A company that runs diving-model shows and supervised driving sessions at museum ponds and pools builds its own boats. It needs 25 a year of a new one: a radio-controlled diving model, at 1:8, of a two-person research submersible of the 1960s. The full-size boat is 6.7 m long, with a main hull 0.83 m across. Spectators must know her by her round hull on a deep keel, her tower with two domed hatches and rows of portholes, and her single propeller ahead of the rudder.

Drivers run her ahead and astern, steer her, take her up and down under way, and hold her still in midwater with the propeller stopped. If the radio signal is lost, she must come up by herself. Staff must be able to cut all drives from outside, in the water, before hands go near the propeller. After each session one attendant opens her with hand tools to dry and charge her, and closes her again without resetting the controls.

The staff's transmitters work at 40 MHz with four channels or more, and their chargers serve 11.1 V lithium-ion packs.

The maker is a small model-building workshop. It will have no moulds made, and its machines for shell parts take pieces up to 200 mm tall.

| Target | Limit |
|---|---|
| Length at scale | 838 mm |
| Main hull at scale | 104 mm across |
| Carrying case, inside, boat complete | 950 x 250 x 250 mm |
| Mass out of the water | at most 5.5 kg |
| Diving depth, fresh water | 5 m (0.5 bar) |
| Speed under water | at least 0.5 m/s |
| Running time | 1 h at a mean draw of 45 W |
| Time to open | at most 5 min |

The designer's answer:

**Seven litres of lines, five and a half kilos of boat**

The scale settles the outside: 838 mm long and 104 mm across the main hull. I estimate that hull, keel and tower enclose about 7 litres. A hull that is dry throughout would have to weigh 7 kg to dive, which breaks the 5.5 kg limit, and every porthole and seam would have to hold 0.5 bar. So the shell floods freely, and a dry tube inside it holds everything electrical.

A 3 mm shell leaves 98 mm inside. Pipe of 110 mm does not go in. Pipe of 75 mm has a bore of about 70, too tight for the dive tank I need with tie rods beside it. I take 90 mm PVC pipe with a 2.7 mm wall, 297 mm long. As a long tube it buckles at about 2 × 3,000/0.86 × (2.7/87.3)³ = 0.21 MPa, four times the pressure at 5 m.

Tube and ends displace about 2.1 litres. Rigid closed-cell foam in bow, tail and one flank adds about 1.4 by estimate, and solid prints and metal bring the total to 4.8. She must therefore weigh 4.8 kg at hover. Two 16 mm steel bars in the keel, 0.39 kg each, put the weight low. Studs at their ends take none to six trim weights each, three as built. A weight counts 7.7 g in water, so twelve more or fewer shift her by 90 g. The flank foam lies to starboard only, against the weight of the tank's motor.

**Standing still at 5 m**

Planes alone hold depth only under way. A vertical thruster would have to run for as long as she hovers, and would spoil her lines. A piston tank keeps its setting without power.

I want 100 g each way from hover, so 200 ml. A 40 mm bore would need a 159 mm stroke, and the spindle comes out by as much again: 318 mm, where the tube offers 278. A 60 mm bore needs 71 mm. At 5 m the piston carries 0.05 MPa × 2,827 mm² = 141 N.

An M6 spindle with 1 mm pitch is about 25% efficient, so it locks itself. Its nut needs 141/(2π × 0.25) = 90 N mm. A 36:24 gear pair brings that to 60 N mm at the gear motor, which gives 90; the rest, some 70 N at the piston, is for O-ring and gear friction, still to be measured. The nut is a gear wheel between two 6800 ball bearings. At 4.7 mm/s the tank empties in 15 s. A crosshead in a track keeps the spindle from turning, and its cam trips a microswitch 1.5 mm before each stop.

**One seam that opens**

The tail, closure, motor, tank and rack come out together, so propeller shaft and rudder linkage stay connected. The closure is turned from aluminium 6061, which leads the motor's heat into the water. A 3 mm O-ring is squeezed 18% in the bored tube mouth. Three lugs turn 30 degrees behind a bayonet ring, and one screw locks them. A full tank raises the air inside by an estimated 0.2 bar, which pushes the closure out with 0.02 × 5,700 = 114 N. On about 50 mm² of lug that is 2.3 MPa, easy for PVC. A bleed screw in the port flank lets this pressure off first.

**Propeller, rudder and planes**

At 0.5 m/s I reckon with 0.9 N of drag: 500 × 0.25 × 0.014 m² × 0.5. A 550 motor gives 0.04 N m at 5,300 rpm, or 22 W, straight to a 40 mm propeller. Two lip seals stand back to back, one against water, one against the squeezed air. A flexible coupling forgives the long 4 mm shaft, and collars on both sides of the tail bush take the thrust.

The rudder is 44 × 74 mm. At 1 m/s ahead it sees about 2 N, at most 10 mm behind its stock: 20 N mm. A mini servo of 0.3 N m, through its 14 mm arm and a 12 mm tiller, brings about 260. A push rod passes the closure through a brass gland with an O-ring. The rod is stopped after 7.5 mm each way, and 35 degrees of rudder takes 6.9.

For depth under way I choose planes at the bow. Each has about 5,200 mm² and sees 3 to 4 N at 1 m/s ahead. Their shaft lies a quarter of the way back, which keeps the torque near 0.1 N m. Astern the water bears some 40 mm off it: 7 N there at 1 m/s takes 0.28 N m, nearly all the servo has, so the firmware must limit her speed astern. A servo in the flooded bow would need a cable through the end plate, to be unplugged at every opening. So the servo rides on the rack, and a 40 N magnet joins it to the planes' push rod. The servo can pull 0.3/0.014 = 21 N amidships and 25 N at the ends of its swing, so the magnet holds; it parts when the rack is drawn and meets again when it goes home.

**What 25 boats a year ask of the pieces**

Without moulds, the shell is printed in PETG and glued on lips and dowels. The bow with its lip is exactly 200 mm. Tail and nose rooms end in cones, which print without support. All prints are solid, so no buoyancy rests on air in infill. The struts print flat, with their layers along the load. Foam is cut in 25 mm slices, 22 in all. The tank's caps, its piston and the motor frame are milled or turned from PVC; glands, levers and gears are brass; bars and shafts are stainless steel. The portholes are 14 discs of smoked acrylic and see no pressure.

Motors, servos, bearings, battery, speed controller and 40 MHz receiver are bought. Three 21700 cells give 11.1 V × 5 Ah = 55 Wh. Leads lie in keyholes round the rack's frames, clear of the tube as the rack turns. A silicone hose takes the tank's water from the closure, and no cable leaves the tube. A reed switch on the board closes only while a magnetic key sits in the port flank; pulling the key cuts every drive.

**Putting her together**

The end plate and bayonet ring are cemented to the tube, which slides into the dowelled middle hull. Ballast, foam, bow and planes follow. On the bench, the tank wheel is pressed into its first bearing while the drive cap is still loose, with an anvil on the inner ring, so that the balls take no force. The rack is built forward from the closure on four M3 rods, then the tail goes on. The key goes in last. Later, the aft trim weights are reached with the stern drawn. The forward ones, and the planes' gland and link, are reached by unscrewing the forward keel.

**Against the brief**

- Length 838 mm and hull 104 mm: met.
- Likeness: met; round hull, deep keel, tower, two domed hatches, portholes and propeller ahead of the rudder are modelled.
- Ahead, astern, steering, diving: reversing controller, rudder and planes are in; handling is to be tested.
- Case, 950 × 250 × 250 mm: met, at 838 mm long, under 200 mm over the planes and 197 mm high.
- Shell parts: met, with the bow right at 200 mm.
- Mass: met by estimate, 4.8 kg of 5.5.
- Depth: the tube meets it on paper, the tank drive stays within its motor's rating if friction is under 70 N; the seals are to be tested.
- Hovering: 100 g each way is there; level trim is to be tested.
- Speed: to be tested.
- Running time: met on paper, 55 Wh for 45.
- Opening within 5 min, with controls undisturbed: to be tested.
- Surfacing on lost signal: the controller stops the propeller and empties the tank, but its firmware is still to be written, so to be tested.
- Cutting the drives from outside: the key does it; whether its magnet works the reed through the tube is to be tested.
- Transmitter and charger: met, with four channels used at 40 MHz and an 11.1 V pack; reception at 5 m is to be tested.

Some weak spots stay open. A hand can bend the planes' shaft: 20 N at a tip, 63 mm out, makes 200 MPa in 4 mm, about yield, and more at its flats. The same 20 N on the rudder's trailing edge twists its 3 mm stock to its limit. Before release the shaft must grow to 5 mm, which halves the stress, and the stock to 4 mm, in rudder halves 3 mm thick instead of 2.5. She charges only when opened. There are more screw sizes than I like, and the rack rods' uneven hole pattern needs a check on the first front frame.

design.py (build123d, millimetres) builds the pieces and their assembly, and ends with product, the parts list, where each made piece names the folder of its shop programs. Its other words: bodies: what moves as one, the first standing still; joins: how the copies of a body hold; joints: a tree, each at 0 in the pose drawn; stops: copies that meet at the end of a range; loops: pins that close a linkage; couples: gears, screws, belts and cables; followers: pushed along until they touch; cables: drawn only; order: each copy with the way it comes from, and how far; show: about six seconds of the product at work; along: threaded on before the wire is fixed; yearly: how many are made in a year; spec: the ratings, loads, sizes and flows of such a product; drives: what moves each axis; balances: it walks, flies, swims or balances. Part 1 of 4:

FILE: design.py
"""1:8: a radio-controlled diving model. A printed, free-flooding shell round a dry PVC tube."""

import functools
import math
from bisect import bisect

from build123d import *


# x runs forward from the rudder's trailing edge, y to port, z up from the keel's sole.
# Inside the tube, places are (y, w), with w the height above the tube's axis.

# ---- Shell
LENGTH = 838
WALL = 3
TIP_JOINT, SEAM, MID_JOINT, BOW_JOINT, NOSE_JOINT = 187, 320, 460, 600, 795  # no print is longer than 200
CHIN = 777
DOWEL_D, DOWEL_L, DOWEL_SEAT, DOWEL_Z = 3, 12, 3.2, (5.5, 129.6)  # two across each butt joint
SEAM_GAP = 0.5  # the tail stands clear of the hull, so that the bayonet's lugs alone place it
LIP_LENGTH, LIP_WALL, LIP_PLAY, LIP_FOOT = 5, 1.8, 0.25, 55
# Rows: x, half beam, bottom, widest line, top, fullness above and below
MID_SECTION = (52, 30, 83, 133, 3, 2.1)
TAIL_ROWS = [(81, 7, 63, 70, 77, 2, 2), (84, 15, 54, 70, 86, 2, 2), (90, 24, 45, 70, 95, 2.1, 2), (100, 31, 39, 70, 102, 2.2, 2),
             (113, 33.5, 36, 70, 105, 2.3, 2), (216, 43, 33, 76, 119, 2.7, 2.1), (SEAM, *MID_SECTION)]
BOW_ROWS = [(BOW_JOINT, *MID_SECTION), (630, 51, 30, 82, 130, 3, 2.1), (700, 44, 25, 76, 119, 2.8, 2.3), (CHIN, 32, 19, 70, 111, 2.7, 2.6),
            (803, 25, 26, 71, 109, 2.6, 2.4), (821, 17, 40, 73, 108, 2.6, 2.2), (830, 9, 52, 75, 101, 2.4, 2), (834, 3, 63, 74, 86, 2, 2)]
TAIL_ROOM_END, TAIL_ROOM_FULL, NOSE_ROOM_FULL, NOSE_ROOM_END = 106, 137, 808, 829  # the rooms end in cones, which print without support
CHINE = 42  # height at which the keel meets the hull
# Keel rows: x, sole, half width of the sole, half width at the chine
KEEL_SECTION = (0, 21, 34)
KEEL_END, TONGUE = 631, 2
KEEL_PLAY, TONGUE_SCREW_X, BRIDGE_L, BRIDGE_H, KEEL_SCREW_Z = 0.25, 612, 11, 10, 31.5  # the forward keel unscrews, and opens the way to the planes' gland and link and to the forward trim weights
KEEL_SCREW_X = CHIN - BRIDGE_L / 2
STRUT_Z, STRUT_T = 19.5, 5
KEEL_HEEL = [(93, 39), (99, 24)]  # the keel's raked aft edge
TAIL_KEEL = [(94, STRUT_Z, 5, 7), (127, STRUT_Z, 8, 17), (216, 0, 19, 27), (SEAM, *KEEL_SECTION)]
FORE_KEEL = [(KEEL_END, *KEEL_SECTION), (645, 0, 20.5, 34), (745, 16, 14, 31.5), (CHIN, 20.5, 11, 29)]
RAIL_FROM, RAIL_TO, RAIL_OUT, RAIL_Z, RAIL_T = 393, 620, 40, 39, 3
LEDGES = {"tail": (155, 76, 26), "aft": (415, 65, 18), "bow": (616, 86, 28)}  # x, z, length
LEDGE_OUT, LEDGE_T = 3, 2
STEM_STUBS = [(82, 6), (65, 6)]  # z, diameter
FLOOD_X, FLOOD_D, VENT_D = 222, 7, 5
DECK_VENTS = [(410, 14), (590, 14)]  # under the tower
RIB_W, PORT_RIB_W, RIB_PLAY, PAD_PLAY = 12, 26, 0.2, 0.15
PORT_D, PORT_T, PORT_PLAY, PORT_RIM, PORT_CLEAR = 20, 2, 0.5, 25, 17
HULL_PORT_X, HULL_PORT_DIP, HULL_PORT_SEAT = 476, 29, 48.6  # place, degrees below level, radius of its seat
STRAP_X, STRAP_W, STRAP_L, STRAP_T, STRAP_HOLE, STRAP_SINK = 480, 18, 42, 2, 2.9, 5.7
BAR_D, BAR_Y, BAR_Z, BAR_FROM, BAR_TO, BAR_THREAD = 16, 10.5, 14, 380, 625, 5.5  # ballast
# Trim: with three weights on each of the bars' four studs, she hovers level and upright with her tank half full, and displaces 4.8 litres. All prints are solid, so none takes up water.
# A stud takes none to six weights of 7.7 g in water: that sets her mass by 90 g either way, and her pitch and list. The aft ones lie open with the stern drawn.
TRIM_T, TRIM_BORE, TRIM_FITTED, STUD_D, STUD_L, STUD_IN, STUD_THREAD = 6, 4.5, 3, 4, 50, 7, 8

# ---- Tower
TOWER_X, TOWER_Z, TOWER_R, TOWER_STRAIGHT, TOWER_WALL = 505, 144, 38, 85, 2.4
PORT_PITCH, END_PORT_ANGLE, TOWER_PORT_SEAT = 45, 46, 36.6
LAMP_Z, LAMP_D, LAMP_REACH = 159, 7, 125
DOME_OFFSET, DOME_A, DOME_B, DOME_SEAT, DOME_SKIRT, DOME_RISE = 48, 43, 33, 168, 5, 24
HINGE_Z, HINGE_REACH, HINGE_W, HINGE_T = 181.6, 50, 10, 3
GUIDE_Y, GUIDE_W, GUIDE_TOP = 30.5, 2, 131.5  # deck ribs that place the tower

# ---- Pressure hull
AXIS_Z = 81
TUBE_D, TUBE_WALL, TUBE_FROM, TUBE_TO = 90, 2.7, 328, 625
TUBE_BORE = TUBE_D - 2 * TUBE_WALL  # as extruded, anything from 83.6 to 84.9; so both ends are bored
TUBE_SEAT = 85.2
PLUG_D = TUBE_SEAT - 0.3
RING_D, RING_L, RING_LIP, RING_BORE, RING_GROOVE_D, RING_SOCKET = 95.6, 20, 3, 86, 90, TUBE_D + 0.3
NOTCH_W, NOTCH_L, NOTCH_PLAY = 6, 4, 0.1  # a key of the hull lies in the ring's notch, and brings the lock screw's holes in line
LUG_D, LUG_ANGLES, LUG_SPAN, BAYONET_TURN, BAYONET_STOP, CUTTER_R = 88.8, (30, 150, 270), 16, 30, 5.5, 4
CLOSURE_AFT, WET_FACE, DRY_FACE, CLOSURE_FRONT = 303, 313, 322, 342
RECESS_D, CUP_D, SPOT_D, SPOT_DEPTH, BONDED_T = 68, 62, 8, 1.5, 1
CORD, MAIN_RING_BORE, MAIN_GROOVE_D, MAIN_RING_X, GROOVE_W = 3, 80, 80.3, 335, 4
TAIL_SCREW_X, HEAD_R, LOCK_SCREW_X = 308, 50, 325.5
BLEED_X, BLEED_SEAT, BLEED_THREAD, BLEED_SCREW_L, BLEED_Y, BLEED_WAY_D = 316, PLUG_D / 2 - 0.6, 9, 8, 27.5, 2  # a screw in the port flank lets the pressure off before she is opened
GLAND_D, GLAND_SHANK, GLAND_OUT, GLAND_RING_D, GLAND_RING_W = 8, 12, 8, 5.5, 2
GLAND_FLANGE_D, GLAND_FLANGE, GLAND_NOSE_D, GLAND_NOSE, GLAND_RELIEF = 11, 1.5, 7, 1.5, (6.8, 1.2)
GLAND_CAP_AF, GLAND_CAP_DEPTH, GLAND_CAP_THREAD, GLAND_CAP_FLOOR = 11, 6, 4.7, 1.5  # thread M8 x 0.75
NIPPLE_D, NIPPLE_L, NIPPLE_FLANGE, NIPPLE_STEM, NIPPLE_BORE = 6, 8, 1.5, 10, 3
INLET = (19, 15)
HOSE_BORE, HOSE_D, CLIP_W = 4, 7, 3
GLUE_PLAY, SLIP = 0.1, 0.05
LEAD, WIDE_LEAD, FINE_LEAD, PLUG_LEAD = 0.3, 0.5, 0.2, 0.8  # chamfers

END_PLUG_D, END_PLUG, END_FLANGE, GLAND_SEAT_D, NIPPLE_SEAT_D = TUBE_SEAT - GLUE_PLAY, 5, 3, GLAND_D + GLUE_PLAY, NIPPLE_D + GLUE_PLAY
HAT_D, HAT_H, HAT_BORE, HAT_ROOM, HAT_BOSS_D = 38, 15.5, 32, 11.5, 16  # the end plate's hollow, in which the planes' coupler moves
M3_CLEAR, M3_LOOSE, M3_SINK = 3.2, 3.4, 6.8

# ---- Propeller drive
SHAFT_Z, SHAFT_D, SHAFT_FROM, SHAFT_TO, SHAFT_THREAD = 70, 4, 60, 295, 10
MOTOR_AT = (0, SHAFT_Z - AXIS_Z)
MOTOR_D, MOTOR_L, MOTOR_BOSS_D, MOTOR_BOSS_H, MOTOR_HOLES, MOTOR_SHAFT_D, MOTOR_SHAFT_L = 36, 57, 13, 4.5, 25, 3.175, 18  # size 550
MOTOR_TERMINALS, GEAR_MOTOR_TERMINALS = 13, 8  # from the axis
SEAL_D, SEAL_W = 9, 2  # two, back to back: one keeps the water out, the other keeps in the air that the tank's piston squeezes
COUPLING_D, COUPLING_L, COUPLING_X, COUPLING_HUB, COUPLING_SCREWS = 16, 23, 288.5, 6.5, (3.5, 19.5)  # flexible, as the tail bush is never quite in line
FLAT = 0.4  # depth of the flats for grub screws
BOSS_D, BOSS_X, BOSS_RECESS_D, BUSH_SEAT = 15, 77, 11.5, 86
BUSH_D, BUSH_FLANGE_D, BUSH_FLANGE, TAIL_BUSH_L, PLANE_BUSH_L = 8, 10, 1.5, 22, 9
COLLAR_D, COLLAR_L, WASHER_T, END_FLOAT = 10, 6, 0.8, 0.1
OUTER_COLLAR_X = BUSH_SEAT - BUSH_FLANGE - WASHER_T - END_FLOAT - COLLAR_L
INNER_COLLAR_X = BUSH_SEAT + TAIL_BUSH_L + WASHER_T + END_FLOAT
PROP_D, PROP_PITCH, PROP_BLADES, HUB_D, HUB_L, HUB_FRONT = 40, 30, 3, 9, 12, 68
HUB_INSERT_D, HUB_INSERT_L = 5, 8  # heat-set insert M4
BLADE_SECTIONS = [(3, 9, 3.6), (8, 11.5, 2.8), (13, 14, 2), (17, 12, 1.4), (PROP_D / 2, 5, 1.1)]  # radius, chord, thickness

# ---- Rudder
STOCK_X, STOCK_D, STOCK_SEAT, RUDDER_RANGE = 32, 3, 3.1, 35
RUDDER_W, RUDDER_H, RUDDER_Z, RUDDER_HALF_T = 44, 74, 25, 2.5  # two halves that clamp the stock
RUDDER_NIP = 0.04  # each half's groove is so much too shallow, and the screws squeeze the stock
RUDDER_SCREWS = [(STOCK_X + side * 5.5, height) for height in (4.5, RUDDER_H - 4.5) for side in (-1, 1)]
UPPER_STRUT_Z, UPPER_STRUT_T = RUDDER_Z + RUDDER_H + 0.5, 6
UPPER_STRUT, LOWER_STRUT = (18, 5, 118, 9), (21, 5, 127, 8)  # x and half width at the tip and at the root
STRUT_SCREW_X, INSERT_D, INSERT_L, INSERT_HOLE = 109, 4, 5.7, 8  # heat-set inserts M3
TAB_X, TAB_L, TAB_T, TAB_H = 60, 12, 3, 16
ARM_T, LEVER_HUB_D, LEVER_HUB_H, LEVER_TIP_D = 2, 10, 5.5, 6
TILLER_R, TILLER_Z = 12, UPPER_STRUT_Z + UPPER_STRUT_T + 0.2
POST_D, POST_H, POST_PIN_D, POST_PIN_L, POST_HOLE_Z, CLIP_GROOVE_D, CLIP_T = 5, 10, 3, 4, 5.5, 2.3, 0.6
LINK_D, LINK_OVERHANG, LINK_SLOT, LINK_OPEN = 2, 4, (7, 5), 110
ROD_D, RUDDER_ROD, RUDDER_SERVO_X = 3, (-25, -2), 356
EYE_X, EYE_H, EYE_ROD_Z = 291, 9, 4.5
TILLER_POST = Vector(STOCK_X, -TILLER_R, TILLER_Z + ARM_T)
EYE_POST = Vector(EYE_X - TILLER_R, RUDDER_ROD[0], AXIS_Z + RUDDER_ROD[1] - EYE_ROD_Z + ARM_T)
LINK_WAY = (EYE_POST - TILLER_POST).normalized()
LINK_START = TILLER_POST + Vector(0, 0, POST_HOLE_Z) - LINK_WAY * LINK_OVERHANG
LINK_L = round((EYE_POST - TILLER_POST).length + 2 * LINK_OVERHANG)
LINK_DIP = math.degrees(math.asin(-LINK_WAY.Z))

# ---- Servos, and the spool that the rudder servo's pin runs in
SERVO_L, SERVO_W, SERVO_DOWN, SERVO_UP, SERVO_AXIS, SERVO_EARS, SERVO_HOLES, SERVO_EAR_T = 29, 13, 19, 8, 7, 40, 35, 2.5
HORN_R, HORN_UNDER, HORN_T, HORN_W = 14, 11.5, 3, 6
PIN_D, PIN_L, PIN_WAY, PIN_COLLAR_AF, PIN_COLLAR, PIN_THREAD_D, PIN_STUD_L, PIN_RELIEF = 2.4, 11, 2.5, 5, 1.2, 3, 3.5, (2.3, 1.1)  # screwed into the horn up to its collar
SPOOL_D, SPOOL_NECK, SPOOL_AFT, SPOOL_FRONT, SPOOL_SCREW, SPOOL_LEAD = 14, 4.2, 3.5, 7.5, 4.5, 0.2
PIN_OFFSET, HORN_GAP = 3.6, 8.5  # from the push rod to the pin, and to the horn
RUDDER_SERVO_W = RUDDER_ROD[1] + PIN_OFFSET + HORN_R
RUDDER_SERVO_Y = RUDDER_ROD[0] - HORN_GAP + HORN_UNDER  # face that its ears lie on
SPOOL_TRAVEL, STOP_FOOT, STOP_KNEE = 7.5, 0, 5.5  # so far aft the spool meets a lug of the tray, with the pin still in its groove; going forward, the rod's eye meets the gland cap

# ---- Bow planes
PLANE_X, PLANE_Z, PLANE_TILT, PLANE_RANGE = 783, AXIS_Z, 22, 30  # the shaft lies at a quarter of the mean chord, where the water bears
PLANE_ROOT, PLANE_T, PLANE_RIB_D, PLANE_RIB_L = 34.2, 2.5, 7.4, 30
PLANE_EDGE = [(-95, 48), (-86, 60), (-56, 78), (-19, 97), (5, 94), (24, 68), (32, 30.5)]  # along the chord from the shaft, and out
PLANE_SHAFT_HALF, PLANE_BOSS_D, PLANE_BOSS_Y = 57, 12, 32.5
PLANE_SCREW_Y, PLANE_SCREW_BOSS_D, PLANE_SCREW_BOSS, PLANE_INSERT_L = 41, 8.4, 6.6, 4
PLANE_HUB_D, PLANE_HUB_H, PLANE_HUB_SCREW = 12, 7.5, 4.5  # the lever's grub screw points forward

# ---- The planes' drive
# The servo moves a carriage on the rack. A magnet on the push rod holds on to the carriage's keeper. Both lie on the tube's axis,
# so that they meet face to face wherever the planes stand, and the bayonet's turn does not part them.
PLANE_SERVO_X, PLANE_SERVO_Y, PLANE_SERVO_W = 605, 17, 12.5
CARRIAGE_AFT, CARRIAGE_HEAD, CARRIAGE_FRONT, CARRIAGE_HEAD_D, CARRIAGE_EYE_D, CARRIAGE_SLOT = 4, 8.5, 11, 17, 7, (-2, 1.2)
CARRIAGE_FLANK = PLANE_SERVO_Y - HORN_UNDER - HORN_T - PIN_COLLAR - 0.2
SLIDE_PINS, SLIDE_PIN_D, SLIDE_PIN_L, SLIDE_PIN_SEAT, SLIDE_PIN_WAY = [(-6.5, 9), (-6.5, -9)], 3, 35, 3.1, 3.2
KEEPER_D, KEEPER_T, KEEPER_SINK = 14, 2, 1
POT_D, POT_H, POT_BUSH_D, POT_L, POT_THREAD = 12, 4.5, 6, 11.5, 6.5
COUPLER_X = PLANE_SERVO_X + CARRIAGE_FRONT - KEEPER_SINK + KEEPER_T  # this and the eye's place: with the planes level
PLANE_EYE_X, PLANE_LINK_L, PLANE_STUD_L, PLANE_ROD_THREAD = 670.5, 101.5, 74, 6
CLEVIS_W, CLEVIS_SLOT, CLEVIS_THROAT, CLEVIS_L, CLEVIS_PIN_D, CLEVIS_PIN_L = 6, 2.2, 12, 21, 3, 8
PLANE_LEVER_Y = -EYE_ROD_Z
LEVER_PIN = Vector(PLANE_X - HORN_R * math.sin(math.radians(PLANE_TILT)), PLANE_LEVER_Y + ARM_T / 2, PLANE_Z - HORN_R * math.cos(math.radians(PLANE_TILT)))
EYE_PIN = Vector(LEVER_PIN.X - math.sqrt(PLANE_LINK_L ** 2 - (AXIS_Z - LEVER_PIN.Z) ** 2), LEVER_PIN.Y, AXIS_Z)
PLANE_LINK_WAY = (LEVER_PIN - EYE_PIN).normalized()
PLANE_SHIFT = EYE_PIN.X - TILLER_R - PLANE_EYE_X
HORN_TILT = math.degrees(math.asin(-PLANE_SHIFT / HORN_R))

# ---- Dive tank: 60 bore, 74 from stop to stop, and 71 between the limit switches = 200 ml
TANK_BORE, TANK_WALL, STROKE, FILL = 60, 1.5, 74, 55
TANK_X, CAP_T, CAP_SPIGOT, PISTON_L = 389, 5.5, 2.5, 12
PISTON_D, PISTON_GROOVE_D, PISTON_RING_BORE, PISTON_THREAD = 59.7, 54.9, 54, 13.5
PISTON_BOSS_D, PISTON_BOSS, PISTON_BOSS_PLAY = 16, 5.5, 0.3  # gives the spindle two diameters of thread, and nests in the cap
EMPTY_X = TANK_X + CAP_T + CAP_SPIGOT
CYLINDER_L, CYLINDER_LEAD = 2 * CAP_SPIGOT + PISTON_L + STROKE, (0.5, 1.5)
GEARS_X = TANK_X + 2 * CAP_T + CYLINDER_L
GEAR_ROOM, MOTOR_FRAME_T, MOTOR_FRAME_FLOOR = 11, 7, 3.5
MODULE, WHEEL_TEETH, PINION_TEETH, BACKLASH, TOOTH_W, TOOTH_GAP, GEAR_HUB_D = 0.8, 36, 24, 0.08, 4.5, 1, 12
PINION_L, PINION_SCREW = 9.5, 7
GEAR_MOTOR_ANGLE, GEAR_CENTRES = 155, MODULE * (WHEEL_TEETH + PINION_TEETH) / 2
GEAR_MOTOR_AT = (GEAR_CENTRES * math.cos(math.radians(GEAR_MOTOR_ANGLE)), GEAR_CENTRES * math.sin(math.radians(GEAR_MOTOR_ANGLE)))
GEAR_MOTOR_D, GEAR_MOTOR_L, GEAR_MOTOR_HOLES, GEAR_MOTOR_BOSS = 25, 50, 17, 7
BEARING_BORE, BEARING_D, BEARING_W, BEARING_RELIEF = 10, 19, 5, 16.5  # 6800
BEARING_SEAT = BEARING_D - 0.04
SPINDLE_D, SPINDLE_PITCH, SPINDLE_L = 6, 1, 118
SPINDLE_X = EMPTY_X + PISTON_L - PISTON_THREAD + 1  # its aft end with the tank empty
CROSSHEAD_L, CROSSHEAD_HALF, CROSSHEAD_TOP, CROSSHEAD_RAMP = 5, 7, 5, 2.3
CAM_LOW, CAM_HIGH, CAM_FLOOR = 3.8, 5.3, -1.5  # the cam on its port flank, above the foot
TRACK_W, TRACK_H, TRACK_PLAY = 1.8, 2.5, 0.2  # ribs on the deck that guide the crosshead
CROSSHEAD_X = SPINDLE_X + SPINDLE_L - CROSSHEAD_L

# ---- Rack
FRAME_D, FRONT_FRAME_T = 83, 4  # passes the narrowest pipe
RACK_RODS = [(20, 30), (-20, 30), (-13, -33.5), (13, -33.5)]
RACK_ROD_D, RACK_ROD_IN, RACK_ROD_THREAD, RACK_ROD_L, SPACER_D, SPACER_BORE = 3, 7, 8, 263, 5, 3.2
CABLE_WAYS, WAY_D, WAY_R, WAY_SLIT = (90, 185, -5), 8, 36, 3  # power on top, servo lead and aerial to starboard, signals to port
BAY_X, FRONT_FRAME_X = GEARS_X + GEAR_ROOM + MOTOR_FRAME_T, 589
SLEEVE_D, SLEEVE_BORE, TRAY_WALL = 7, 3.5, 1.8
BATTERY_L, BATTERY_W, BATTERY_H, BATTERY_AT = FRONT_FRAME_X - BAY_X - 2, 65, 22.4, -18
BATTERY_PAD = 3  # squeezed by a third
DECK_W = BATTERY_AT + BATTERY_H / 2 + 0.3 + TRAY_WALL
ESC_L, ESC_H, ESC_T, ESC_W, ESC_X = 32, 26, 11, 26, 359
RECEIVER_W, RECEIVER_H, RECEIVER_T, RECEIVER_Y = 16, 28, 11, -22
# Standard 13 x 6 microswitches. The cam takes a roller past the point where it trips, and not as far as its stop.
SWITCH_PAD, SWITCH_HOLES, SWITCH_T, SWITCH_Y, SWITCH_END = 3.1, 6.5, 5.8, 16.9, 8
SWITCH_HINGE, SWITCH_LIFT, SWITCH_SWING, ROLLER_AT, ROLLER_D = (-5.4, 5.3), 12.5, 10.5, (10.8, 3.4), 4.8
SWITCH_TERMINALS = 5.08  # pitch; common and normally closed are the outer two
SWITCHES = [(BAY_X + SWITCH_END, 1), (FRONT_FRAME_X - SWITCH_END, -1)]  # x, and the way that its lever's hinge lies
BOARD_X, BOARD_L, BOARD_FROM, BOARD_TO, BOARD_W, BOARD_T = 511.5, 75, -7, 35, 10, 1.6
BOARD_HOLES, BOARD_HOLE_D, BOARD_POST_D = [(x, y) for x in (19, 56) for y in (13, 30)], 2.7, 6
REED_AT = (42, 32)
# Plugs on the board: x, y, poles
POWER_PLUGS = {"battery": (68, 1), "controller": (31, 1)}
SIGNAL_PLUGS = {"tank motor": (19, -3, 2), "leak probe": (28, 28, 2), "empty": (7, 28, 2), "full": (68, 28, 2), "throttle": (7, 13, 3), "receiver": (68, 19, 4)}
POWER_PLUG_H, POWER_PITCH, POWER_PIN_D, SIGNAL_PLUG_H = 16, 5, 1.8, 8

# ---- Key: a magnet in a plug, held in the port flank by an O-ring. She runs only while it is in
KEY_X, KEY_Z, KEY_SEAT_Y, KEY_BOSS_D = BOARD_X + REED_AT[0] + 7, AXIS_Z + 12, 52.5, 20  # over one end of the reed switch
KEY_D, KEY_L, KEY_SOCKET, KEY_HEAD_D, KEY_NECK_D, KEY_NECK, KEY_OUT = 13.8, 7, 14, 18, 11, (1.5, 4.5), 6.5
KEY_RING_BORE, KEY_GROOVE_D, KEY_GROOVE, KEY_MAGNET_D, KEY_MAGNET_H = 11.5, 11.6, (-4.5, -2.5), 8, 4

# ---- Foam, in slices
FOAM_T, FOAM_PLAY, FOAM_SLIT, AIR_WAY = 25, 0.3, 3, 10
WELL_W, WELL_SLICES, LINK_WAY_W, LINK_WAY_Z = 40, 3, 20, (68, 78)  # a well from the keel up to gland and eye, and a way for the link beyond it
WELL_FOAM_X, WELL_FOAM_TOP = 677, 69  # this slice fills the well's front, and comes away with the forward keel
TAIL_FOAM_X = [TAIL_ROOM_FULL + FOAM_T * k for k in range(6)]
BOW_FOAM_X = [TUBE_TO + END_FLANGE + FOAM_T * k for k in range(5)]
SADDLE_FOAM_X = [SEAM + RING_L + 3 + FOAM_T * k for k in range(10)]  # to starboard only, against the weight of gear motor and linkages: she floats upright

ON_FLOOR = (Align.CENTER, Align.CENTER, Align.MIN)
HANGING = (Align.CENTER, Align.CENTER, Align.MAX)


# ---- Helpers
def polar(radius, angle):
    return radius * math.cos(math.radians(angle)), radius * math.sin(math.radians(angle))


def place(origin, z_dir, x_dir=None):
    return Location(Plane(origin=origin, x_dir=x_dir, z_dir=z_dir))


def forward(x, y=0, w=0, turn=0):
    """A place in the tube, with the piece's z forward and its x to port, or turned from there."""
    return place((x, y, AXIS_Z + w), (1, 0, 0), (0, *polar(1, turn)))


def aft(x, y=0, w=0):
    return place((x, y, AXIS_Z + w), (-1, 0, 0), (0, -1, 0))


def turned(profile):
    """A solid of revolution about z, from its corners (diameter, z)."""
    with BuildPart() as part:
        with BuildSketch(Plane.XZ):
            with BuildLine():
                Polyline(*[(d / 2, z) for d, z in profile], close=True)
            make_face()
        revolve(axis=Axis.Z)
    return part.part


def groove(floor, top, ends):
    return [(top, ends[0]), (floor, ends[0]), (floor, ends[1]), (top, ends[1])]


def bore(at, along, d, depth, point=False, sink=0):
    """What a drill takes from a point on: with its 118 degree point if the hole is blind, and a 90 degree countersink."""
    mouth = [(0, -2), (sink, -2), (sink, 0), (d, (sink - d) / 2)] if sink else [(0, 0), (d, 0)]
    return place(at, along) * turned([*mouth, (d, depth), (0, depth + 0.3 * d * point)])


def tap_drill(d):
    return {1.6: 1.25, 2: 1.6, 2.5: 2.05, 3: 2.5, 4: 3.3, 6: 5, 8: 7.25}[d]


def core_depth(d, depth):
    return depth + 2.5 * (d - tap_drill(d))


def tapped(at, along, d, depth):
    """A blind tapped hole: the thread, and the core hole that runs on under it."""
    return bore(at, along, d, depth) + bore(at, along, tap_drill(d), core_depth(d, depth), point=True)


def faired(rows, count):
    """Rows at even steps, on curves that pass through the given ones without overshooting them."""
    steps = [math.hypot(b[0] - a[0], max(abs(v - u) for u, v in zip(a[1:5], b[1:5]))) for a, b in zip(rows, rows[1:])]
    rates = [[(v - u) / h for u, v in zip(a, b)] for a, b, h in zip(rows, rows[1:], steps)]
    slopes = [rates[0], *([2 * p * q / (p + q) if p * q > 0 else 0 for p, q in zip(a, b)] for a, b in zip(rates, rates[1:])), rates[-1]]
    out = []
    for i in range(count):
        s, k = i * sum(steps) / (count - 1), 0
        while k < len(steps) - 1 and s > steps[k]:
            s, k = s - steps[k], k + 1
        t, h = s / steps[k], steps[k]
        out.append(tuple((1 + 2 * t) * (1 - t) ** 2 * a + t * (1 - t) ** 2 * h * p + t * t * (3 - 2 * t) * b + t * t * (t - 1) * h * q
                         for a, b, p, q in zip(rows[k], rows[k + 1], slopes[k], slopes[k + 1])))
    return out


def between(rows, x):
    k = min(max(bisect([r[0] for r in rows], x), 1), len(rows) - 1)
    a, b = rows[k - 1], rows[k]
    return tuple(u + (v - u) * (x - a[0]) / (b[0] - a[0]) for u, v in zip(a, b))


def hull_row(x, inset=0):
    """The hull's section at x, or one that lies so far inside it."""
    _, half, bottom, widest, top, *full = between(faired(TAIL_ROWS, 200) + faired(BOW_ROWS, 200), x)
    return x, half - inset, bottom + inset, widest, top - inset, *full


def hull_points(row, count=32):
    _, half, bottom, widest, top, above, below = row
    points = []
    for k in range(count):
        c, s = polar(1, 360 * k / count - 90)
        n, high = (above, top - widest) if s > 0 else (below, widest - bottom)
        r = (abs(c) ** n + abs(s) ** n) ** (-1 / n)
        points.append((half * r * c, widest + high * r * s))
    return points


def hull_face(row):
    points = hull_points(row)
    return Face(Wire([Edge.make_spline([Vector(*p) for p in points], periodic=True, parameters=list(range(len(points) + 1)))]))


def half_beam(x, z):
    _, half, bottom, widest, top, above, below = hull_row(x)
    n, high = (above, top - widest) if z > widest else (below, widest - bottom)
    return half * (1 - (abs(z - widest) / high) ** n) ** (1 / n)


def hull_loft(rows, ruled=False):
    return Solid.make_loft([(Plane.YZ.offset(row[0]) * hull_face(row)).outer_wire() for row in rows], ruled)


def keel_face(row, inset=0, top=CHINE + 8):
    """The keel's section, with its flanks carried on up into the hull."""
    _, sole, low, high = row
    flare = (high - low) / (CHINE - sole)
    side = [(low + flare * (z - sole) - inset * math.hypot(1, flare), z) for z in (sole + inset, top)]
    return Face(Wire.make_polygon([*side, *[(-y, z) for y, z in side[::-1]]]))


def keel_loft(rows, inset=0, top=CHINE + 8):
    return Solid.make_loft([(Plane.YZ.offset(row[0]) * keel_face(row, inset, top)).outer_wire() for row in rows], True)


def slab(x0, x1, z0=-10, z1=250):
    return Solid.make_box(x1 - x0, 300, z1 - z0, Plane((x0, -150, z0)))


# ---- Shell
def lip(x, way):
    """The horseshoe spigot on which the next section is glued; it rises from the wall on a slope."""
    inner = WALL + LIP_PLAY + LIP_WALL
    with BuildPart() as part:
        add(hull_loft([hull_row(x - way * LIP_LENGTH, WALL / 2), hull_row(x, WALL / 2)], True))
        add(hull_loft([hull_row(x - way, WALL + LIP_PLAY), hull_row(x + way * LIP_LENGTH, WALL + LIP_PLAY)], True))
        add(hull_loft([hull_row(x - way * (LIP_LENGTH + 1), WALL - 1.2), hull_row(x - way * 1.5, inner), hull_row(x + way * (LIP_LENGTH + 1), inner)], True), mode=Mode.SUBTRACT)
        add(slab(x - 10, x + 10, z1=LIP_FOOT), mode=Mode.SUBTRACT)
    return part.part


def ledges(x, z, length):
    """A short ledge on each flank, with sloping ends."""
    root = [(x + s * length / 2, half_beam(x + s * length / 2, z) - 1) for s in (-1, 1)]
    edge = [(x + s * (length / 2 - LEDGE_OUT - 2), half_beam(x + s * (length / 2 - LEDGE_OUT - 2), z) + LEDGE_OUT) for s in (1, -1)]
    with BuildPart() as part:
        with BuildSketch(Plane.XY.offset(z - LEDGE_T / 2)):
            Polygon(*root, *edge, align=None)
            mirror(about=Plane.XZ)
        extrude(amount=LEDGE_T, dir=(0, 0, 1))
    return part.part


def rails(x0, x1):
    """So much of the two side rails as lies between x0 and x1."""
    root = KEEL_SECTION[2] - 2
    run = 1.2 * (RAIL_OUT - root)
    with BuildPart() as part:
        with BuildSketch(Plane.XY.offset(RAIL_Z)):
            Polygon((RAIL_FROM, root), (RAIL_TO, root), (RAIL_TO - run, RAIL_OUT), (RAIL_FROM + run, RAIL_OUT), align=None)
            mirror(about=Plane.XZ)
        extrude(amount=RAIL_T, dir=(0, 0, 1))
        add(slab(x0, x1), mode=Mode.INTERSECT)
    return part.part


def strut_plan(strut, play=0):
    tip, tip_half, root, root_half = strut
    with BuildSketch() as plan:
        Polygon((tip, -tip_half - play), (root + play, -root_half - play), (root + play, root_half + play), (tip, tip_half + play), align=None)
        fillet(plan.vertices().group_by(Axis.X)[0], tip_half - 1)
    return plan.sketch


@functools.cache
def tail_shell():
    end = BUSH_D / 2 + 0.3
    room = [(TAIL_ROOM_END, end, SHAFT_Z - end, SHAFT_Z, SHAFT_Z + end, 2, 2), *(hull_row(x, WALL) for x in (TAIL_ROOM_FULL, TIP_JOINT - 10, TAIL_KEEL[2][0], 268)), (SEAM + 1, *hull_row(SEAM, WALL)[1:])]
    keel_room = [(TAIL_ROOM_FULL, CHINE - 6, 6, 8), between(TAIL_KEEL, TAIL_ROOM_FULL + 25), TAIL_KEEL[2], between(TAIL_KEEL, SEAM + 1)]
    with BuildPart() as shell:
        add(hull_loft(faired(TAIL_ROWS, 40)))
        add(keel_loft(TAIL_KEEL))
        with BuildSketch(Plane.XZ):
            Polygon((KEEL_HEEL[0][0], STRUT_Z - 1), (KEEL_HEEL[1][0], STRUT_Z - 1), *KEEL_HEEL[::-1], align=None)
        extrude(amount=20, both=True, mode=Mode.SUBTRACT)
        add(hull_loft(room, True), mode=Mode.SUBTRACT)
        add(keel_loft(keel_room, WALL), mode=Mode.SUBTRACT)
        # Way for the rudder link, with room for its swing
        way = Plane(LINK_START + Vector(0, 1, 0), x_dir=Vector(0, 0, 1).cross(LINK_WAY), z_dir=LINK_WAY)
        with BuildSketch(way):
            SlotOverall(*LINK_SLOT)
        extrude(amount=TIP_JOINT - STOCK_X - 15, mode=Mode.SUBTRACT)
        with BuildSketch(way):
            Rectangle(LINK_SLOT[0] - 0.4, 10, align=(Align.CENTER, Align.MIN))
        extrude(amount=LINK_OPEN, mode=Mode.SUBTRACT)
    return shell.part


def make_tail_tip():
    with BuildPart() as tip:
        add(tail_shell() & slab(0, TIP_JOINT))
        add(bore((BOSS_X, 0, SHAFT_Z), (1, 0, 0), BOSS_D, 12))
        add(ledges(*LEDGES["tail"]))
        add(bore((BOSS_X, 0, SHAFT_Z), (1, 0, 0), BOSS_RECESS_D, BUSH_SEAT - BOSS_X), mode=Mode.SUBTRACT)
        add(bore((BOSS_X, 0, SHAFT_Z), (1, 0, 0), BUSH_D + GLUE_PLAY, TAIL_ROOM_FULL - BOSS_X), mode=Mode.SUBTRACT)
        add(bore((OUTER_COLLAR_X + COLLAR_L / 2, 0, SHAFT_Z), (0, 0, 1), M3_LOOSE, BOSS_D), mode=Mode.SUBTRACT)  # for the collar's key
        # Seats of the struts
        with BuildSketch(Plane.XY.offset(UPPER_STRUT_Z)):
            add(strut_plan(UPPER_STRUT, 0.2))
        extrude(amount=15, mode=Mode.SUBTRACT)
        add(slab(0, LOWER_STRUT[2] + 0.2, z1=STRUT_Z + STRUT_T), mode=Mode.SUBTRACT)
        add(bore((STRUT_SCREW_X, 0, UPPER_STRUT_Z), (0, 0, -1), INSERT_D, INSERT_HOLE), mode=Mode.SUBTRACT)
        add(bore((STRUT_SCREW_X, 0, STRUT_Z + STRUT_T), (0, 0, 1), INSERT_D, INSERT_HOLE), mode=Mode.SUBTRACT)
    return tip.part


def tail_pads(play=0):
    """Section of the four pads that centre the tail on the closure."""
    with BuildSketch() as pads:
        with Locations((0, AXIS_Z)):
            Rectangle(RIB_W + 2 * play, 2 * AXIS_Z - WALL)
            Rectangle(150, RIB_W + 2 * play)
            Circle(PLUG_D / 2 + PAD_PLAY - play, mode=Mode.SUBTRACT)
    return pads.sketch


def make_tail_cone():
    with BuildPart() as pads:
        with BuildSketch(Plane.YZ.offset(CLOSURE_AFT)):
            add(hull_face(hull_row(CLOSURE_AFT, 0.4)))
            add(keel_face(between(TAIL_KEEL, CLOSURE_AFT), 1))
            add(tail_pads(), mode=Mode.INTERSECT)
        extrude(amount=SEAM - SEAM_GAP - CLOSURE_AFT)
    with BuildPart() as cone:
        add(tail_shell() & slab(TIP_JOINT, SEAM - SEAM_GAP))
        add(lip(TIP_JOINT, -1))
        add(pads.part)
        add(bore((TAIL_SCREW_X, 0, AXIS_Z + HEAD_R), (0, 0, -1), M3_LOOSE, 12, sink=M3_SINK), mode=Mode.SUBTRACT)
        add(bore((TAIL_SCREW_X, 0, AXIS_Z - HEAD_R), (0, 0, 1), M3_LOOSE, 12, sink=M3_SINK), mode=Mode.SUBTRACT)
        add(bore((TAIL_SCREW_X, 0, 0), (0, 0, 1), FLOOD_D, AXIS_Z - HEAD_R), mode=Mode.SUBTRACT)
        add(bore((FLOOD_X, 0, -1), (0, 0, 1), FLOOD_D, 8), mode=Mode.SUBTRACT)
        # A notch for the bleed screw, pointed so that it prints without support
        with BuildSketch(Plane((BLEED_X, BLEED_SEAT - 1, AXIS_Z), x_dir=(1, 0, 0), z_dir=(0, 1, 0))):
            half = SPOT_D / 2 + 0.5
            Polygon((half, half), (-half / 2, half), (-2 * half, 0), (-half / 2, -half), (half, -half), align=None)
        extrude(amount=15, mode=Mode.SUBTRACT)
        for x, y in ((EYE_POST.X, EYE_POST.Y), (COUPLING_X + COUPLING_SCREWS[0], 0)):  # vents, through which a key reaches the link's post and the coupling
            add(bore((x, y, AXIS_Z + 30), (0, 0, 1), VENT_D, 30), mode=Mode.SUBTRACT)
    return cone.part


def ribs(row, inset):
    """Section of the three ribs that carry the tube; the lower two also back the portholes."""
    with BuildSketch() as section:
        with Locations((0, AXIS_Z)):
            for angle, width in ((90, RIB_W), (-HULL_PORT_DIP, PORT_RIB_W), (180 + HULL_PORT_DIP, PORT_RIB_W)):
                Rectangle(60, width, rotation=angle, align=(Align.MIN, Align.CENTER))
            Circle(TUBE_D / 2 + RIB_PLAY, mode=Mode.SUBTRACT)
        add(hull_face(hull_row(row, inset)), mode=Mode.INTERSECT)
    return section.sketch


def ballast_bed():
    with BuildSketch() as bed:
        add(keel_face((0, *KEEL_SECTION), 1, BAR_Z - 3))
        with Locations((-BAR_Y, BAR_Z), (BAR_Y, BAR_Z)):
            Circle(BAR_D / 2 + RIB_PLAY, mode=Mode.SUBTRACT)
    return bed.sketch


def dowel_seats(x):
    return [bore((x - DOWEL_L / 2 - 0.5, 0, z), (1, 0, 0), DOWEL_SEAT, DOWEL_L + 1) for z in DOWEL_Z]


def mid_hull(x0, x1):
    keel = (x0, *KEEL_SECTION)
    with BuildPart() as hull:
        with BuildSketch(Plane.YZ.offset(x0)):
            add(hull_face(hull_row(MID_JOINT)))
            add(keel_face(keel))
            add(hull_face(hull_row(MID_JOINT, WALL)), mode=Mode.SUBTRACT)
            add(keel_face(keel, WALL), mode=Mode.SUBTRACT)
            add(ribs(MID_JOINT, 1))
            add(ballast_bed())
        extrude(amount=x1 - x0)
        add(rails(x0, x1))
        start, end = max(x0, TOWER_X - TOWER_STRAIGHT + 4), min(x1, TOWER_X + TOWER_STRAIGHT - 4)
        with BuildSketch(Plane.YZ.offset(start)):
            with Locations((-GUIDE_Y, GUIDE_TOP), (GUIDE_Y, GUIDE_TOP)):
                Rectangle(GUIDE_W, 3.5, align=(Align.CENTER, Align.MAX))
        extrude(amount=end - start)
        for x, y in DECK_VENTS:
            for side in (-1, 1):
                add(bore((x, side * y, AXIS_Z + 44), (0, 0, 1), VENT_D + 2, 12), mode=Mode.SUBTRACT)
        add(dowel_seats(MID_JOINT) + dowel_seats(BOW_JOINT), mode=Mode.SUBTRACT)
    return hull.part


def make_aft_hull():
    with BuildPart() as hull:
        add(mid_hull(SEAM, MID_JOINT))
        add(ledges(*LEDGES["aft"]))
        add(bore((SEAM, 0, AXIS_Z), (1, 0, 0), RING_D + 2 * RIB_PLAY, RING_L + 0.3), mode=Mode.SUBTRACT)
        with Locations((SEAM + RING_L - NOTCH_L + 0.3, 0, AXIS_Z + TUBE_D / 2 + RIB_PLAY)):
            Box(NOTCH_L + 1, NOTCH_W - 2 * NOTCH_PLAY, 4, align=(Align.MIN, Align.CENTER, Align.MIN))  # key for the bayonet ring
        add(bore((LOCK_SCREW_X, 0, MID_SECTION[3]), (0, 0, -1), M3_LOOSE, 8, sink=M3_SINK), mode=Mode.SUBTRACT)
    return hull.part


def hull_ports():
    return [place(Vector(HULL_PORT_X, 0, AXIS_Z) + way * HULL_PORT_SEAT, way, (1, 0, 0))
            for way in (Vector(0, *polar(1, angle)) for angle in (180 + HULL_PORT_DIP, -HULL_PORT_DIP))]


def make_fore_hull():
    with BuildPart() as hull:
        add(mid_hull(MID_JOINT, BOW_JOINT))
        add(bore((KEY_X, KEY_SEAT_Y, KEY_Z), (0, -1, 0), KEY_BOSS_D, KEY_L - 0.3))
        add(bore((KEY_X, KEY_SEAT_Y, KEY_Z), (0, -1, 0), KEY_SOCKET, KEY_L + 1, sink=KEY_SOCKET + 2 * WIDE_LEAD), mode=Mode.SUBTRACT)
        with Locations(*hull_ports()):
            Cylinder((PORT_D + PORT_PLAY) / 2, 8, align=ON_FLOOR, mode=Mode.SUBTRACT)
        with Locations((STRAP_X, 0, 0)):
            Box(STRAP_W + 0.4, STRAP_L + 10, STRAP_T, align=ON_FLOOR, mode=Mode.SUBTRACT)
        for side in (-1, 1):
            add(bore((STRAP_X, side * BAR_Y, 0), (0, 0, 1), M3_LOOSE, 8), mode=Mode.SUBTRACT)
    return hull.part


@functools.cache
def bow_skin():
    return hull_loft(faired(BOW_ROWS, 40))


@functools.cache
def bow_shell():
    room = [(BOW_JOINT - 1, *hull_row(BOW_JOINT, WALL)[1:]), *(hull_row(x, WALL) for x in (KEEL_END - 1, 665, 700, 740, CHIN - 8, NOSE_JOINT - 8, NOSE_JOINT + LIP_LENGTH / 2, NOSE_ROOM_FULL)),
            (NOSE_ROOM_END, 2, 60, 77, 95, 2, 2)]
    with BuildPart() as shell:
        add(bow_skin())
        add(keel_loft([(BOW_JOINT, *KEEL_SECTION), (KEEL_END, *KEEL_SECTION)]))
        add(hull_loft(room, True), mode=Mode.SUBTRACT)
    return shell.part


def make_bow():
    with BuildPart() as bow:
        add(bow_shell() & slab(BOW_JOINT, NOSE_JOINT))
        add(keel_loft([(BOW_JOINT - 1, *KEEL_SECTION), (KEEL_END + 1, *KEEL_SECTION)], WALL), mode=Mode.SUBTRACT)
        add(slab(KEEL_END, CHIN, z1=CHINE), mode=Mode.SUBTRACT)
        with BuildSketch(Plane.YZ.offset(BOW_JOINT)):
            add(ballast_bed())
        extrude(amount=TUBE_TO - BOW_JOINT)
        add(slab(BOW_JOINT - 1, KEEL_END + 1, z1=TONGUE), mode=Mode.SUBTRACT)
        # A bridge over the open bottom takes the forward keel's screw
        add(hull_loft([hull_row(x, 1) for x in (CHIN - BRIDGE_L, CHIN)], True) & slab(BOW_JOINT, LENGTH, CHINE, CHINE + BRIDGE_H))
        add(bore((KEEL_SCREW_X, 0, CHINE), (0, 0, 1), INSERT_D, INSERT_HOLE), mode=Mode.SUBTRACT)
        add(lip(NOSE_JOINT, 1))
        with BuildSketch(Plane.YZ.offset(BOW_JOINT)):
            add(ribs(BOW_JOINT + 14, 0.6))
        extrude(amount=14)
        add(dowel_seats(BOW_JOINT), mode=Mode.SUBTRACT)
        add(rails(BOW_JOINT, KEEL_END))
        add(ledges(*LEDGES["bow"]))
        for side in (-1, 1):
            add(bore((PLANE_X, side * PLANE_BOSS_Y, PLANE_Z), (0, -side, 0), PLANE_BOSS_D, PLANE_BUSH_L - 0.5))
            add(bore((TONGUE_SCREW_X, side * BAR_Y, 0), (0, 0, 1), M3_LOOSE, 8), mode=Mode.SUBTRACT)
        add(bore((PLANE_X, -PLANE_ROOT, PLANE_Z), (0, 1, 0), BUSH_D + GLUE_PLAY, 2 * PLANE_ROOT), mode=Mode.SUBTRACT)
    return bow.part


def make_nose():
    with BuildPart() as nose:
        add(bow_shell() & slab(NOSE_JOINT, LENGTH))
        for z, d in STEM_STUBS:
            with Locations(place((LENGTH, 0, z), (-1, 0, 0))):
                Cone(d / 2 - 1, d / 2 + 0.5, 8, align=ON_FLOOR)
    return nose.part


def make_forward_keel():
    room = [between(FORE_KEEL, KEEL_END - 1), *FORE_KEEL[1:3], between(FORE_KEEL, CHIN - WALL)]
    with BuildPart() as keel:
        add(keel_loft(FORE_KEEL, top=CHINE))
        add(keel_loft([(BOW_JOINT, *KEEL_SECTION), (KEEL_END, *KEEL_SECTION)], top=TONGUE))
        add(keel_loft(room, WALL), mode=Mode.SUBTRACT)
        with Locations((KEEL_SCREW_X, 0, CHINE)):
            Box(BRIDGE_L, BRIDGE_L, CHINE - FORE_KEEL[-1][1] - 1, align=HANGING)
        add(slab(BOW_JOINT + KEEL_PLAY, CHIN - KEEL_PLAY), mode=Mode.INTERSECT)
        add(slab(KEEL_END - 1, KEEL_END + KEEL_PLAY, TONGUE), mode=Mode.SUBTRACT)
        add(bore((KEEL_SCREW_X, 0, 0), (0, 0, 1), M3_SINK, KEEL_SCREW_Z), mode=Mode.SUBTRACT)
        add(bore((KEEL_SCREW_X, 0, KEEL_SCREW_Z), (0, 0, 1), M3_LOOSE, CHINE, sink=M3_SINK), mode=Mode.SUBTRACT)
        for side in (-1, 1):
            add(bore((TONGUE_SCREW_X, side * BAR_Y, 0), (0, 0, 1), STRAP_HOLE, TONGUE, sink=STRAP_SINK), mode=Mode.SUBTRACT)
    return keel.part


def make_upper_strut():
    with BuildPart() as strut:
        with BuildSketch():
            add(strut_plan(UPPER_STRUT))
        extrude(amount=UPPER_STRUT_T)
        chamfer(strut.faces().sort_by(Axis.Z)[-1].edges(), 1)
        add(bore((STOCK_X, 0, 0), (0, 0, 1), STOCK_SEAT, UPPER_STRUT_T), mode=Mode.SUBTRACT)
        add(bore((STRUT_SCREW_X, 0, UPPER_STRUT_T), (0, 0, -1), M3_LOOSE, UPPER_STRUT_T, sink=M3_SINK), mode=Mode.SUBTRACT)
    return strut.part

def make_lower_strut():
    with BuildPart() as strut:
        with BuildSketch():
            add(strut_plan(LOWER_STRUT))
        extrude(amount=STRUT_T)
        with Locations((TAB_X, 0, STRUT_T)):
            Box(TAB_L, TAB_T, TAB_H, align=ON_FLOOR)
        add(bore((STOCK_X, 0, 0), (0, 0, 1), STOCK_SEAT, STRUT_T), mode=Mode.SUBTRACT)
        add(bore((STRUT_SCREW_X, 0, 0), (0, 0, 1), M3_LOOSE, STRUT_T, sink=M3_SINK), mode=Mode.SUBTRACT)
    return strut.part


def tower_ports(way):
    """The six porthole seats of the tower's fore (1) or aft (-1) half."""
    seats = []
    for side in (-1, 1):
        across, ahead = polar(1, END_PORT_ANGLE)
        for x, out in ((PORT_PITCH / 2, Vector(0, side, 0)), (1.5 * PORT_PITCH, Vector(0, side, 0)), (TOWER_STRAIGHT, Vector(way * ahead, side * across, 0))):
            seats.append(place(Vector(TOWER_X + way * x, 0, TOWER_Z) + out * TOWER_PORT_SEAT, out, (0, 0, 1)))
    return seats


def tower_half(way):
    """A lying, hollow cylinder with a round end, saddled on the deck."""
    inner = TOWER_R - TOWER_WALL
    with BuildPart() as tower:
        with BuildSketch(Plane((TOWER_X, 0, TOWER_Z), x_dir=(way, 0, 0), z_dir=(0, way, 0))):
            with BuildLine():
                Polyline((TOWER_STRAIGHT, inner), (0, inner), (0, TOWER_R), (TOWER_STRAIGHT, TOWER_R))
                RadiusArc((TOWER_STRAIGHT, TOWER_R), (TOWER_STRAIGHT + TOWER_R, 0), TOWER_R)
                Line((TOWER_STRAIGHT + TOWER_R, 0), (TOWER_STRAIGHT + inner, 0))
                RadiusArc((TOWER_STRAIGHT + inner, 0), (TOWER_STRAIGHT, inner), -inner)
            make_face()
        revolve(axis=Axis((0, 0, TOWER_Z), (1, 0, 0)))
        with Locations(*tower_ports(way)):
            with Locations((0, 0, -2.6)):
                Cylinder(PORT_RIM / 2, PORT_T + 2.8, align=ON_FLOOR)
            Cylinder((PORT_D + PORT_PLAY) / 2, 5, align=ON_FLOOR, mode=Mode.SUBTRACT)
            Cylinder(PORT_CLEAR / 2, 12, mode=Mode.SUBTRACT)
        with BuildSketch(Plane.XY.offset(DOME_SEAT)):
            with Locations((TOWER_X + way * DOME_OFFSET, 0)):
                Ellipse(DOME_A + 0.25, DOME_B + 0.25)
        extrude(amount=20, mode=Mode.SUBTRACT)
        with BuildSketch(Plane.YZ.offset(SEAM)):
            add(Pos(0, 0.1) * hull_face(hull_row(MID_JOINT)))
        extrude(amount=BOW_JOINT - SEAM, mode=Mode.SUBTRACT)
        if way > 0:
            add(Pos(0, 0, 0.1) * bow_skin(), mode=Mode.SUBTRACT)
            with Locations(place((TOWER_X + LAMP_REACH, 0, LAMP_Z), (-1, 0, 0))):
                Cone(LAMP_D / 2 - 1, LAMP_D / 2, 6.5, align=ON_FLOOR)
    return tower.part


def make_aft_tower():
    return tower_half(-1)


def make_fore_tower():
    return tower_half(1)


def dome_loft(inset, foot):
    angles = (0, 15, 30, 45, 60, 72, 82)
    rings = [(1, foot), *((polar(1, a)[0], DOME_SKIRT + polar(DOME_RISE - inset, a)[1]) for a in angles)]
    return Solid.make_loft([Wire([Edge.make_ellipse((DOME_A - inset) * f, (DOME_B - inset) * f, Plane.XY.offset(z))]) for f, z in rings])


def make_hatch_dome():
    with BuildPart() as dome:
        add(dome_loft(0, 0))
        with Locations((DOME_A - 10, 0, HINGE_Z - DOME_SEAT)):
            Box(HINGE_REACH - DOME_A + 10, HINGE_W, HINGE_T, align=(Align.MIN, Align.CENTER, Align.MIN))  # the hatch's hinge
        add(dome_loft(TOWER_WALL, -1), mode=Mode.SUBTRACT)
        add(bore((0, 0, 0), (0, 0, 1), 3, 2 * DOME_RISE), mode=Mode.SUBTRACT)  # vent
    return dome.part


def make_porthole():
    with BuildPart() as pane:
        Cylinder(PORT_D / 2, PORT_T, align=ON_FLOOR)
    return pane.part


def make_keel_strap():
    with BuildPart() as strap:
        with BuildSketch():
            RectangleRounded(STRAP_W, STRAP_L, 1)
        extrude(amount=STRAP_T)
        for side in (-1, 1):
            add(bore((0, side * BAR_Y, 0), (0, 0, 1), STRAP_HOLE, STRAP_T, sink=STRAP_SINK), mode=Mode.SUBTRACT)
    return strap.part


def make_ballast_bar():
    with BuildPart() as bar:
        add(bore((0, 0, 0), (1, 0, 0), BAR_D, BAR_TO - BAR_FROM))
        for x in (STRAP_X, TONGUE_SCREW_X):
            add(tapped((x - BAR_FROM, 0, -BAR_D / 2), (0, 0, 1), 2.5, BAR_THREAD), mode=Mode.SUBTRACT)
        for x, way in ((0, 1), (BAR_TO - BAR_FROM, -1)):
            add(tapped((x, 0, 0), (way, 0, 0), STUD_D, STUD_THREAD), mode=Mode.SUBTRACT)
    return bar.part


def make_trim_weight():
    return ring(TRIM_BORE, BAR_D, TRIM_T)


KEY_SHANK = [(KEY_D - 2 * WIDE_LEAD, -KEY_L), (KEY_D, WIDE_LEAD - KEY_L), (KEY_D, 0), (KEY_HEAD_D, 0)]
KEY_POCKET_D, KEY_POCKET_FLOOR = KEY_MAGNET_D + GLUE_PLAY, KEY_MAGNET_H + 0.5 - KEY_L


def make_key():
    """The magnet lies sunk in its tip, under epoxy; the fingers take it by its neck."""
    with BuildPart() as key:
        add(turned([(0, -KEY_L), *KEY_SHANK, (KEY_HEAD_D, KEY_OUT), (0, KEY_OUT)]))
        add(turned(groove(KEY_GROOVE_D, KEY_HEAD_D, KEY_GROOVE)), mode=Mode.SUBTRACT)
        add(turned(groove(KEY_NECK_D, KEY_HEAD_D + 2, KEY_NECK)), mode=Mode.SUBTRACT)
        add(bore((0, 0, KEY_POCKET_FLOOR), (0, 0, -1), KEY_POCKET_D, KEY_L), mode=Mode.SUBTRACT)
    return key.part


# ---- Foam
def foam_outline(x, inset):
    """The hull's room at x, in arcs."""
    points = hull_points(hull_row(x, inset), 24)
    with BuildSketch() as outline:
        with BuildLine():
            for k in range(0, len(points), 2):
                ThreePointArc(points[k], points[k + 1], points[(k + 2) % len(points)])
        make_face()
    return outline.sketch


def make_tail_foam(k):
    """The slices ahead of the flood hole reach down into the keel, on each side of a way for the water."""
    x, last = TAIL_FOAM_X[k], k == len(TAIL_FOAM_X) - 1
    link = LINK_START + LINK_WAY * ((x + FOAM_T / 2 - LINK_START.X) / LINK_WAY.X)
    slot_y, slot_z, slot_w = (EYE_POST.Y + 1, EYE_POST.Z - 1, 14) if last else (link.Y + 0.6, link.Z, 9)
    with BuildPart() as foam:
        with BuildSketch():
            add(foam_outline(x, WALL + FOAM_PLAY + (LIP_PLAY + LIP_WALL) * (x == TIP_JOINT)))
            if x > FLOOD_X:
                add(keel_face(between(TAIL_KEEL, x), WALL + FOAM_PLAY))
            add(tail_pads(FOAM_PLAY), mode=Mode.SUBTRACT)
            with Locations((0, SHAFT_Z)):
                Circle(COLLAR_D / 2 + 1.5, mode=Mode.SUBTRACT)
                Rectangle(FOAM_SLIT, SHAFT_Z, align=(Align.CENTER, Align.MAX), mode=Mode.SUBTRACT)
            with Locations((slot_y, slot_z + 30)):
                SlotCenterToCenter(60, slot_w, rotation=90, mode=Mode.SUBTRACT)
        extrude(amount=FOAM_T)
    return foam.part


def make_bow_foam(k):
    """The aft slices arch over the well; the others reach down into the forward keel. A notch on top lets the nose's air out to the deck vents."""
    x = BOW_FOAM_X[k] + FOAM_T
    opening = half_beam(x, CHINE) - 2.5 * WALL
    _, sole, low, _ = between(FORE_KEEL, x)
    foot = (low - WALL + 0.2, sole + WALL + 0.1)
    with BuildPart() as foam:
        with BuildSketch():
            add(foam_outline(x, WALL + FOAM_PLAY))
            with Locations((0, CHINE + 0.5)):
                Rectangle(120, 60, align=(Align.CENTER, Align.MAX), mode=Mode.SUBTRACT)
            add(ribs(BOW_JOINT, 0), mode=Mode.SUBTRACT)
            with Locations((0, hull_row(x, WALL)[4])):
                Circle(AIR_WAY / 2, mode=Mode.SUBTRACT)
            if k < WELL_SLICES:
                with Locations((0, AXIS_Z - 30)):
                    SlotCenterToCenter(60, WELL_W, rotation=90, mode=Mode.SUBTRACT)
            else:
                Polygon(foot, (opening, CHINE + 0.5), (-opening, CHINE + 0.5), (-foot[0], foot[1]), align=None)
                with Locations((LEVER_PIN.Y, sum(LINK_WAY_Z) / 2)):
                    SlotCenterToCenter(LINK_WAY_Z[1] - LINK_WAY_Z[0], LINK_WAY_W, rotation=90, mode=Mode.SUBTRACT)
                    Rectangle(60, FOAM_SLIT, align=(Align.MAX, Align.CENTER), mode=Mode.SUBTRACT)
        extrude(amount=FOAM_T)
    return foam.part


def make_well_foam():
    with BuildPart() as foam:
        with BuildSketch():
            add(keel_face(between(FORE_KEEL, WELL_FOAM_X + FOAM_T), WALL + 0.05, CHINE - 1))
            with Locations((0, WELL_FOAM_TOP)):
                Rectangle(WELL_W - 2, WELL_FOAM_TOP - CHINE + 2, align=(Align.CENTER, Align.MAX))
        extrude(amount=FOAM_T)
    return foam.part


def make_saddle_foam():
    with BuildPart() as foam:
        with BuildSketch():
            add(foam_outline(MID_JOINT, WALL + FOAM_PLAY))
            with Locations((DECK_VENTS[0][1] + 4, AXIS_Z + 4)):
                Rectangle(60, 60, align=Align.MIN, mode=Mode.INTERSECT)
            with Locations((0, AXIS_Z)):
                Circle(TUBE_D / 2 + 0.05, mode=Mode.SUBTRACT)
        extrude(amount=FOAM_T)
    return foam.part


# ---- Propeller, rudder and planes
def blade_section(radius, chord, thickness):
    angle = math.degrees(math.atan(PROP_PITCH / (2 * math.pi * max(radius, 7))))
    plane = Plane((radius, 0, HUB_L / 2 + 0.8), x_dir=(0, *polar(1, angle)), z_dir=(1, 0, 0))
    return Wire([Edge.make_ellipse(chord / 2, thickness / 2, plane)])


def make_propeller():
    """Right-handed; z is forward."""
    blade = Solid.make_loft([blade_section(*section) for section in BLADE_SECTIONS])
    with BuildPart() as propeller:
        Cylinder(HUB_D / 2, HUB_L, align=ON_FLOOR)
        fillet(propeller.edges().sort_by(Axis.Z)[0], HUB_D / 2 - 1.5)
        with PolarLocations(0, PROP_BLADES, 20):
            add(blade)
        add(bore((0, 0, HUB_L), (0, 0, -1), HUB_INSERT_D - 0.06, HUB_INSERT_L + 1), mode=Mode.SUBTRACT)
    return propeller.part


def rod(d, length, flats=(), lead=LEAD, side_flats=()):
    """A shaft along z from 0, with flats (from, to) on its +x side, and others on its +y side."""
    with BuildPart() as shaft:
        Cylinder(d / 2, length, align=ON_FLOOR)
        chamfer(shaft.edges().filter_by(GeomType.CIRCLE), lead)
        for side, spans in (((d - FLAT, 0), flats), ((0, d - FLAT), side_flats)):
            for start, end in spans:
                with Locations((*side, start)):
                    Box(d, d, end - start, align=ON_FLOOR, mode=Mode.SUBTRACT)
    return shaft.part


STOCK_L = TILLER_Z + LEVER_HUB_H - STRUT_Z
STOCK_FLATS = [(RUDDER_Z - STRUT_Z - 0.1, RUDDER_Z + RUDDER_H - STRUT_Z + 0.1), (STOCK_L - LEVER_HUB_H, STOCK_L)]
SHAFT_L = SHAFT_TO - SHAFT_FROM
SHAFT_FLATS = [(SHAFT_L - COUPLING_HUB, SHAFT_L)]
PLANE_SHAFT_FLATS = [(0, PLANE_SHAFT_HALF - PLANE_SCREW_Y + 4), (PLANE_SHAFT_HALF + PLANE_SCREW_Y - 4, 2 * PLANE_SHAFT_HALF)]
LEVER_FLAT = tuple(PLANE_SHAFT_HALF + PLANE_LEVER_Y + PLANE_HUB_SCREW + side * 2.5 for side in (-1, 1))


def make_rudder_stock():
    return rod(STOCK_D, STOCK_L, STOCK_FLATS)


def make_propeller_shaft():
    return rod(SHAFT_D, SHAFT_L, SHAFT_FLATS, WIDE_LEAD)


def make_plane_shaft():
    return rod(SHAFT_D, 2 * PLANE_SHAFT_HALF, PLANE_SHAFT_FLATS, side_flats=[LEVER_FLAT])


BLADE_GROOVE_AND_HOLE, CHEEK_GROOVE_AND_HOLE = (STOCK_D / 2 - RUDDER_NIP, 2.4), (STOCK_D / 2 - FLAT - RUDDER_NIP, 2)


def rudder_plan():
    with BuildSketch() as plan:
        with Locations((RUDDER_W / 2, RUDDER_H / 2)):
            RectangleRounded(RUDDER_W, RUDDER_H, 1)
    return plan.sketch


def rudder_half(way, depth, hole):
    """Half of the blade, from its inner face at z = 0 outward. The port half's groove bears on the stock's flat."""
    with BuildPart() as half:
        with BuildSketch():
            add(rudder_plan())
        extrude(amount=way * RUDDER_HALF_T)
        with Locations((STOCK_X, RUDDER_H / 2)):
            Box(STOCK_SEAT, RUDDER_H, 2 * depth, mode=Mode.SUBTRACT)
        with Locations(*RUDDER_SCREWS):
            Cylinder(hole / 2, 2 * RUDDER_HALF_T, mode=Mode.SUBTRACT)
    return half.part
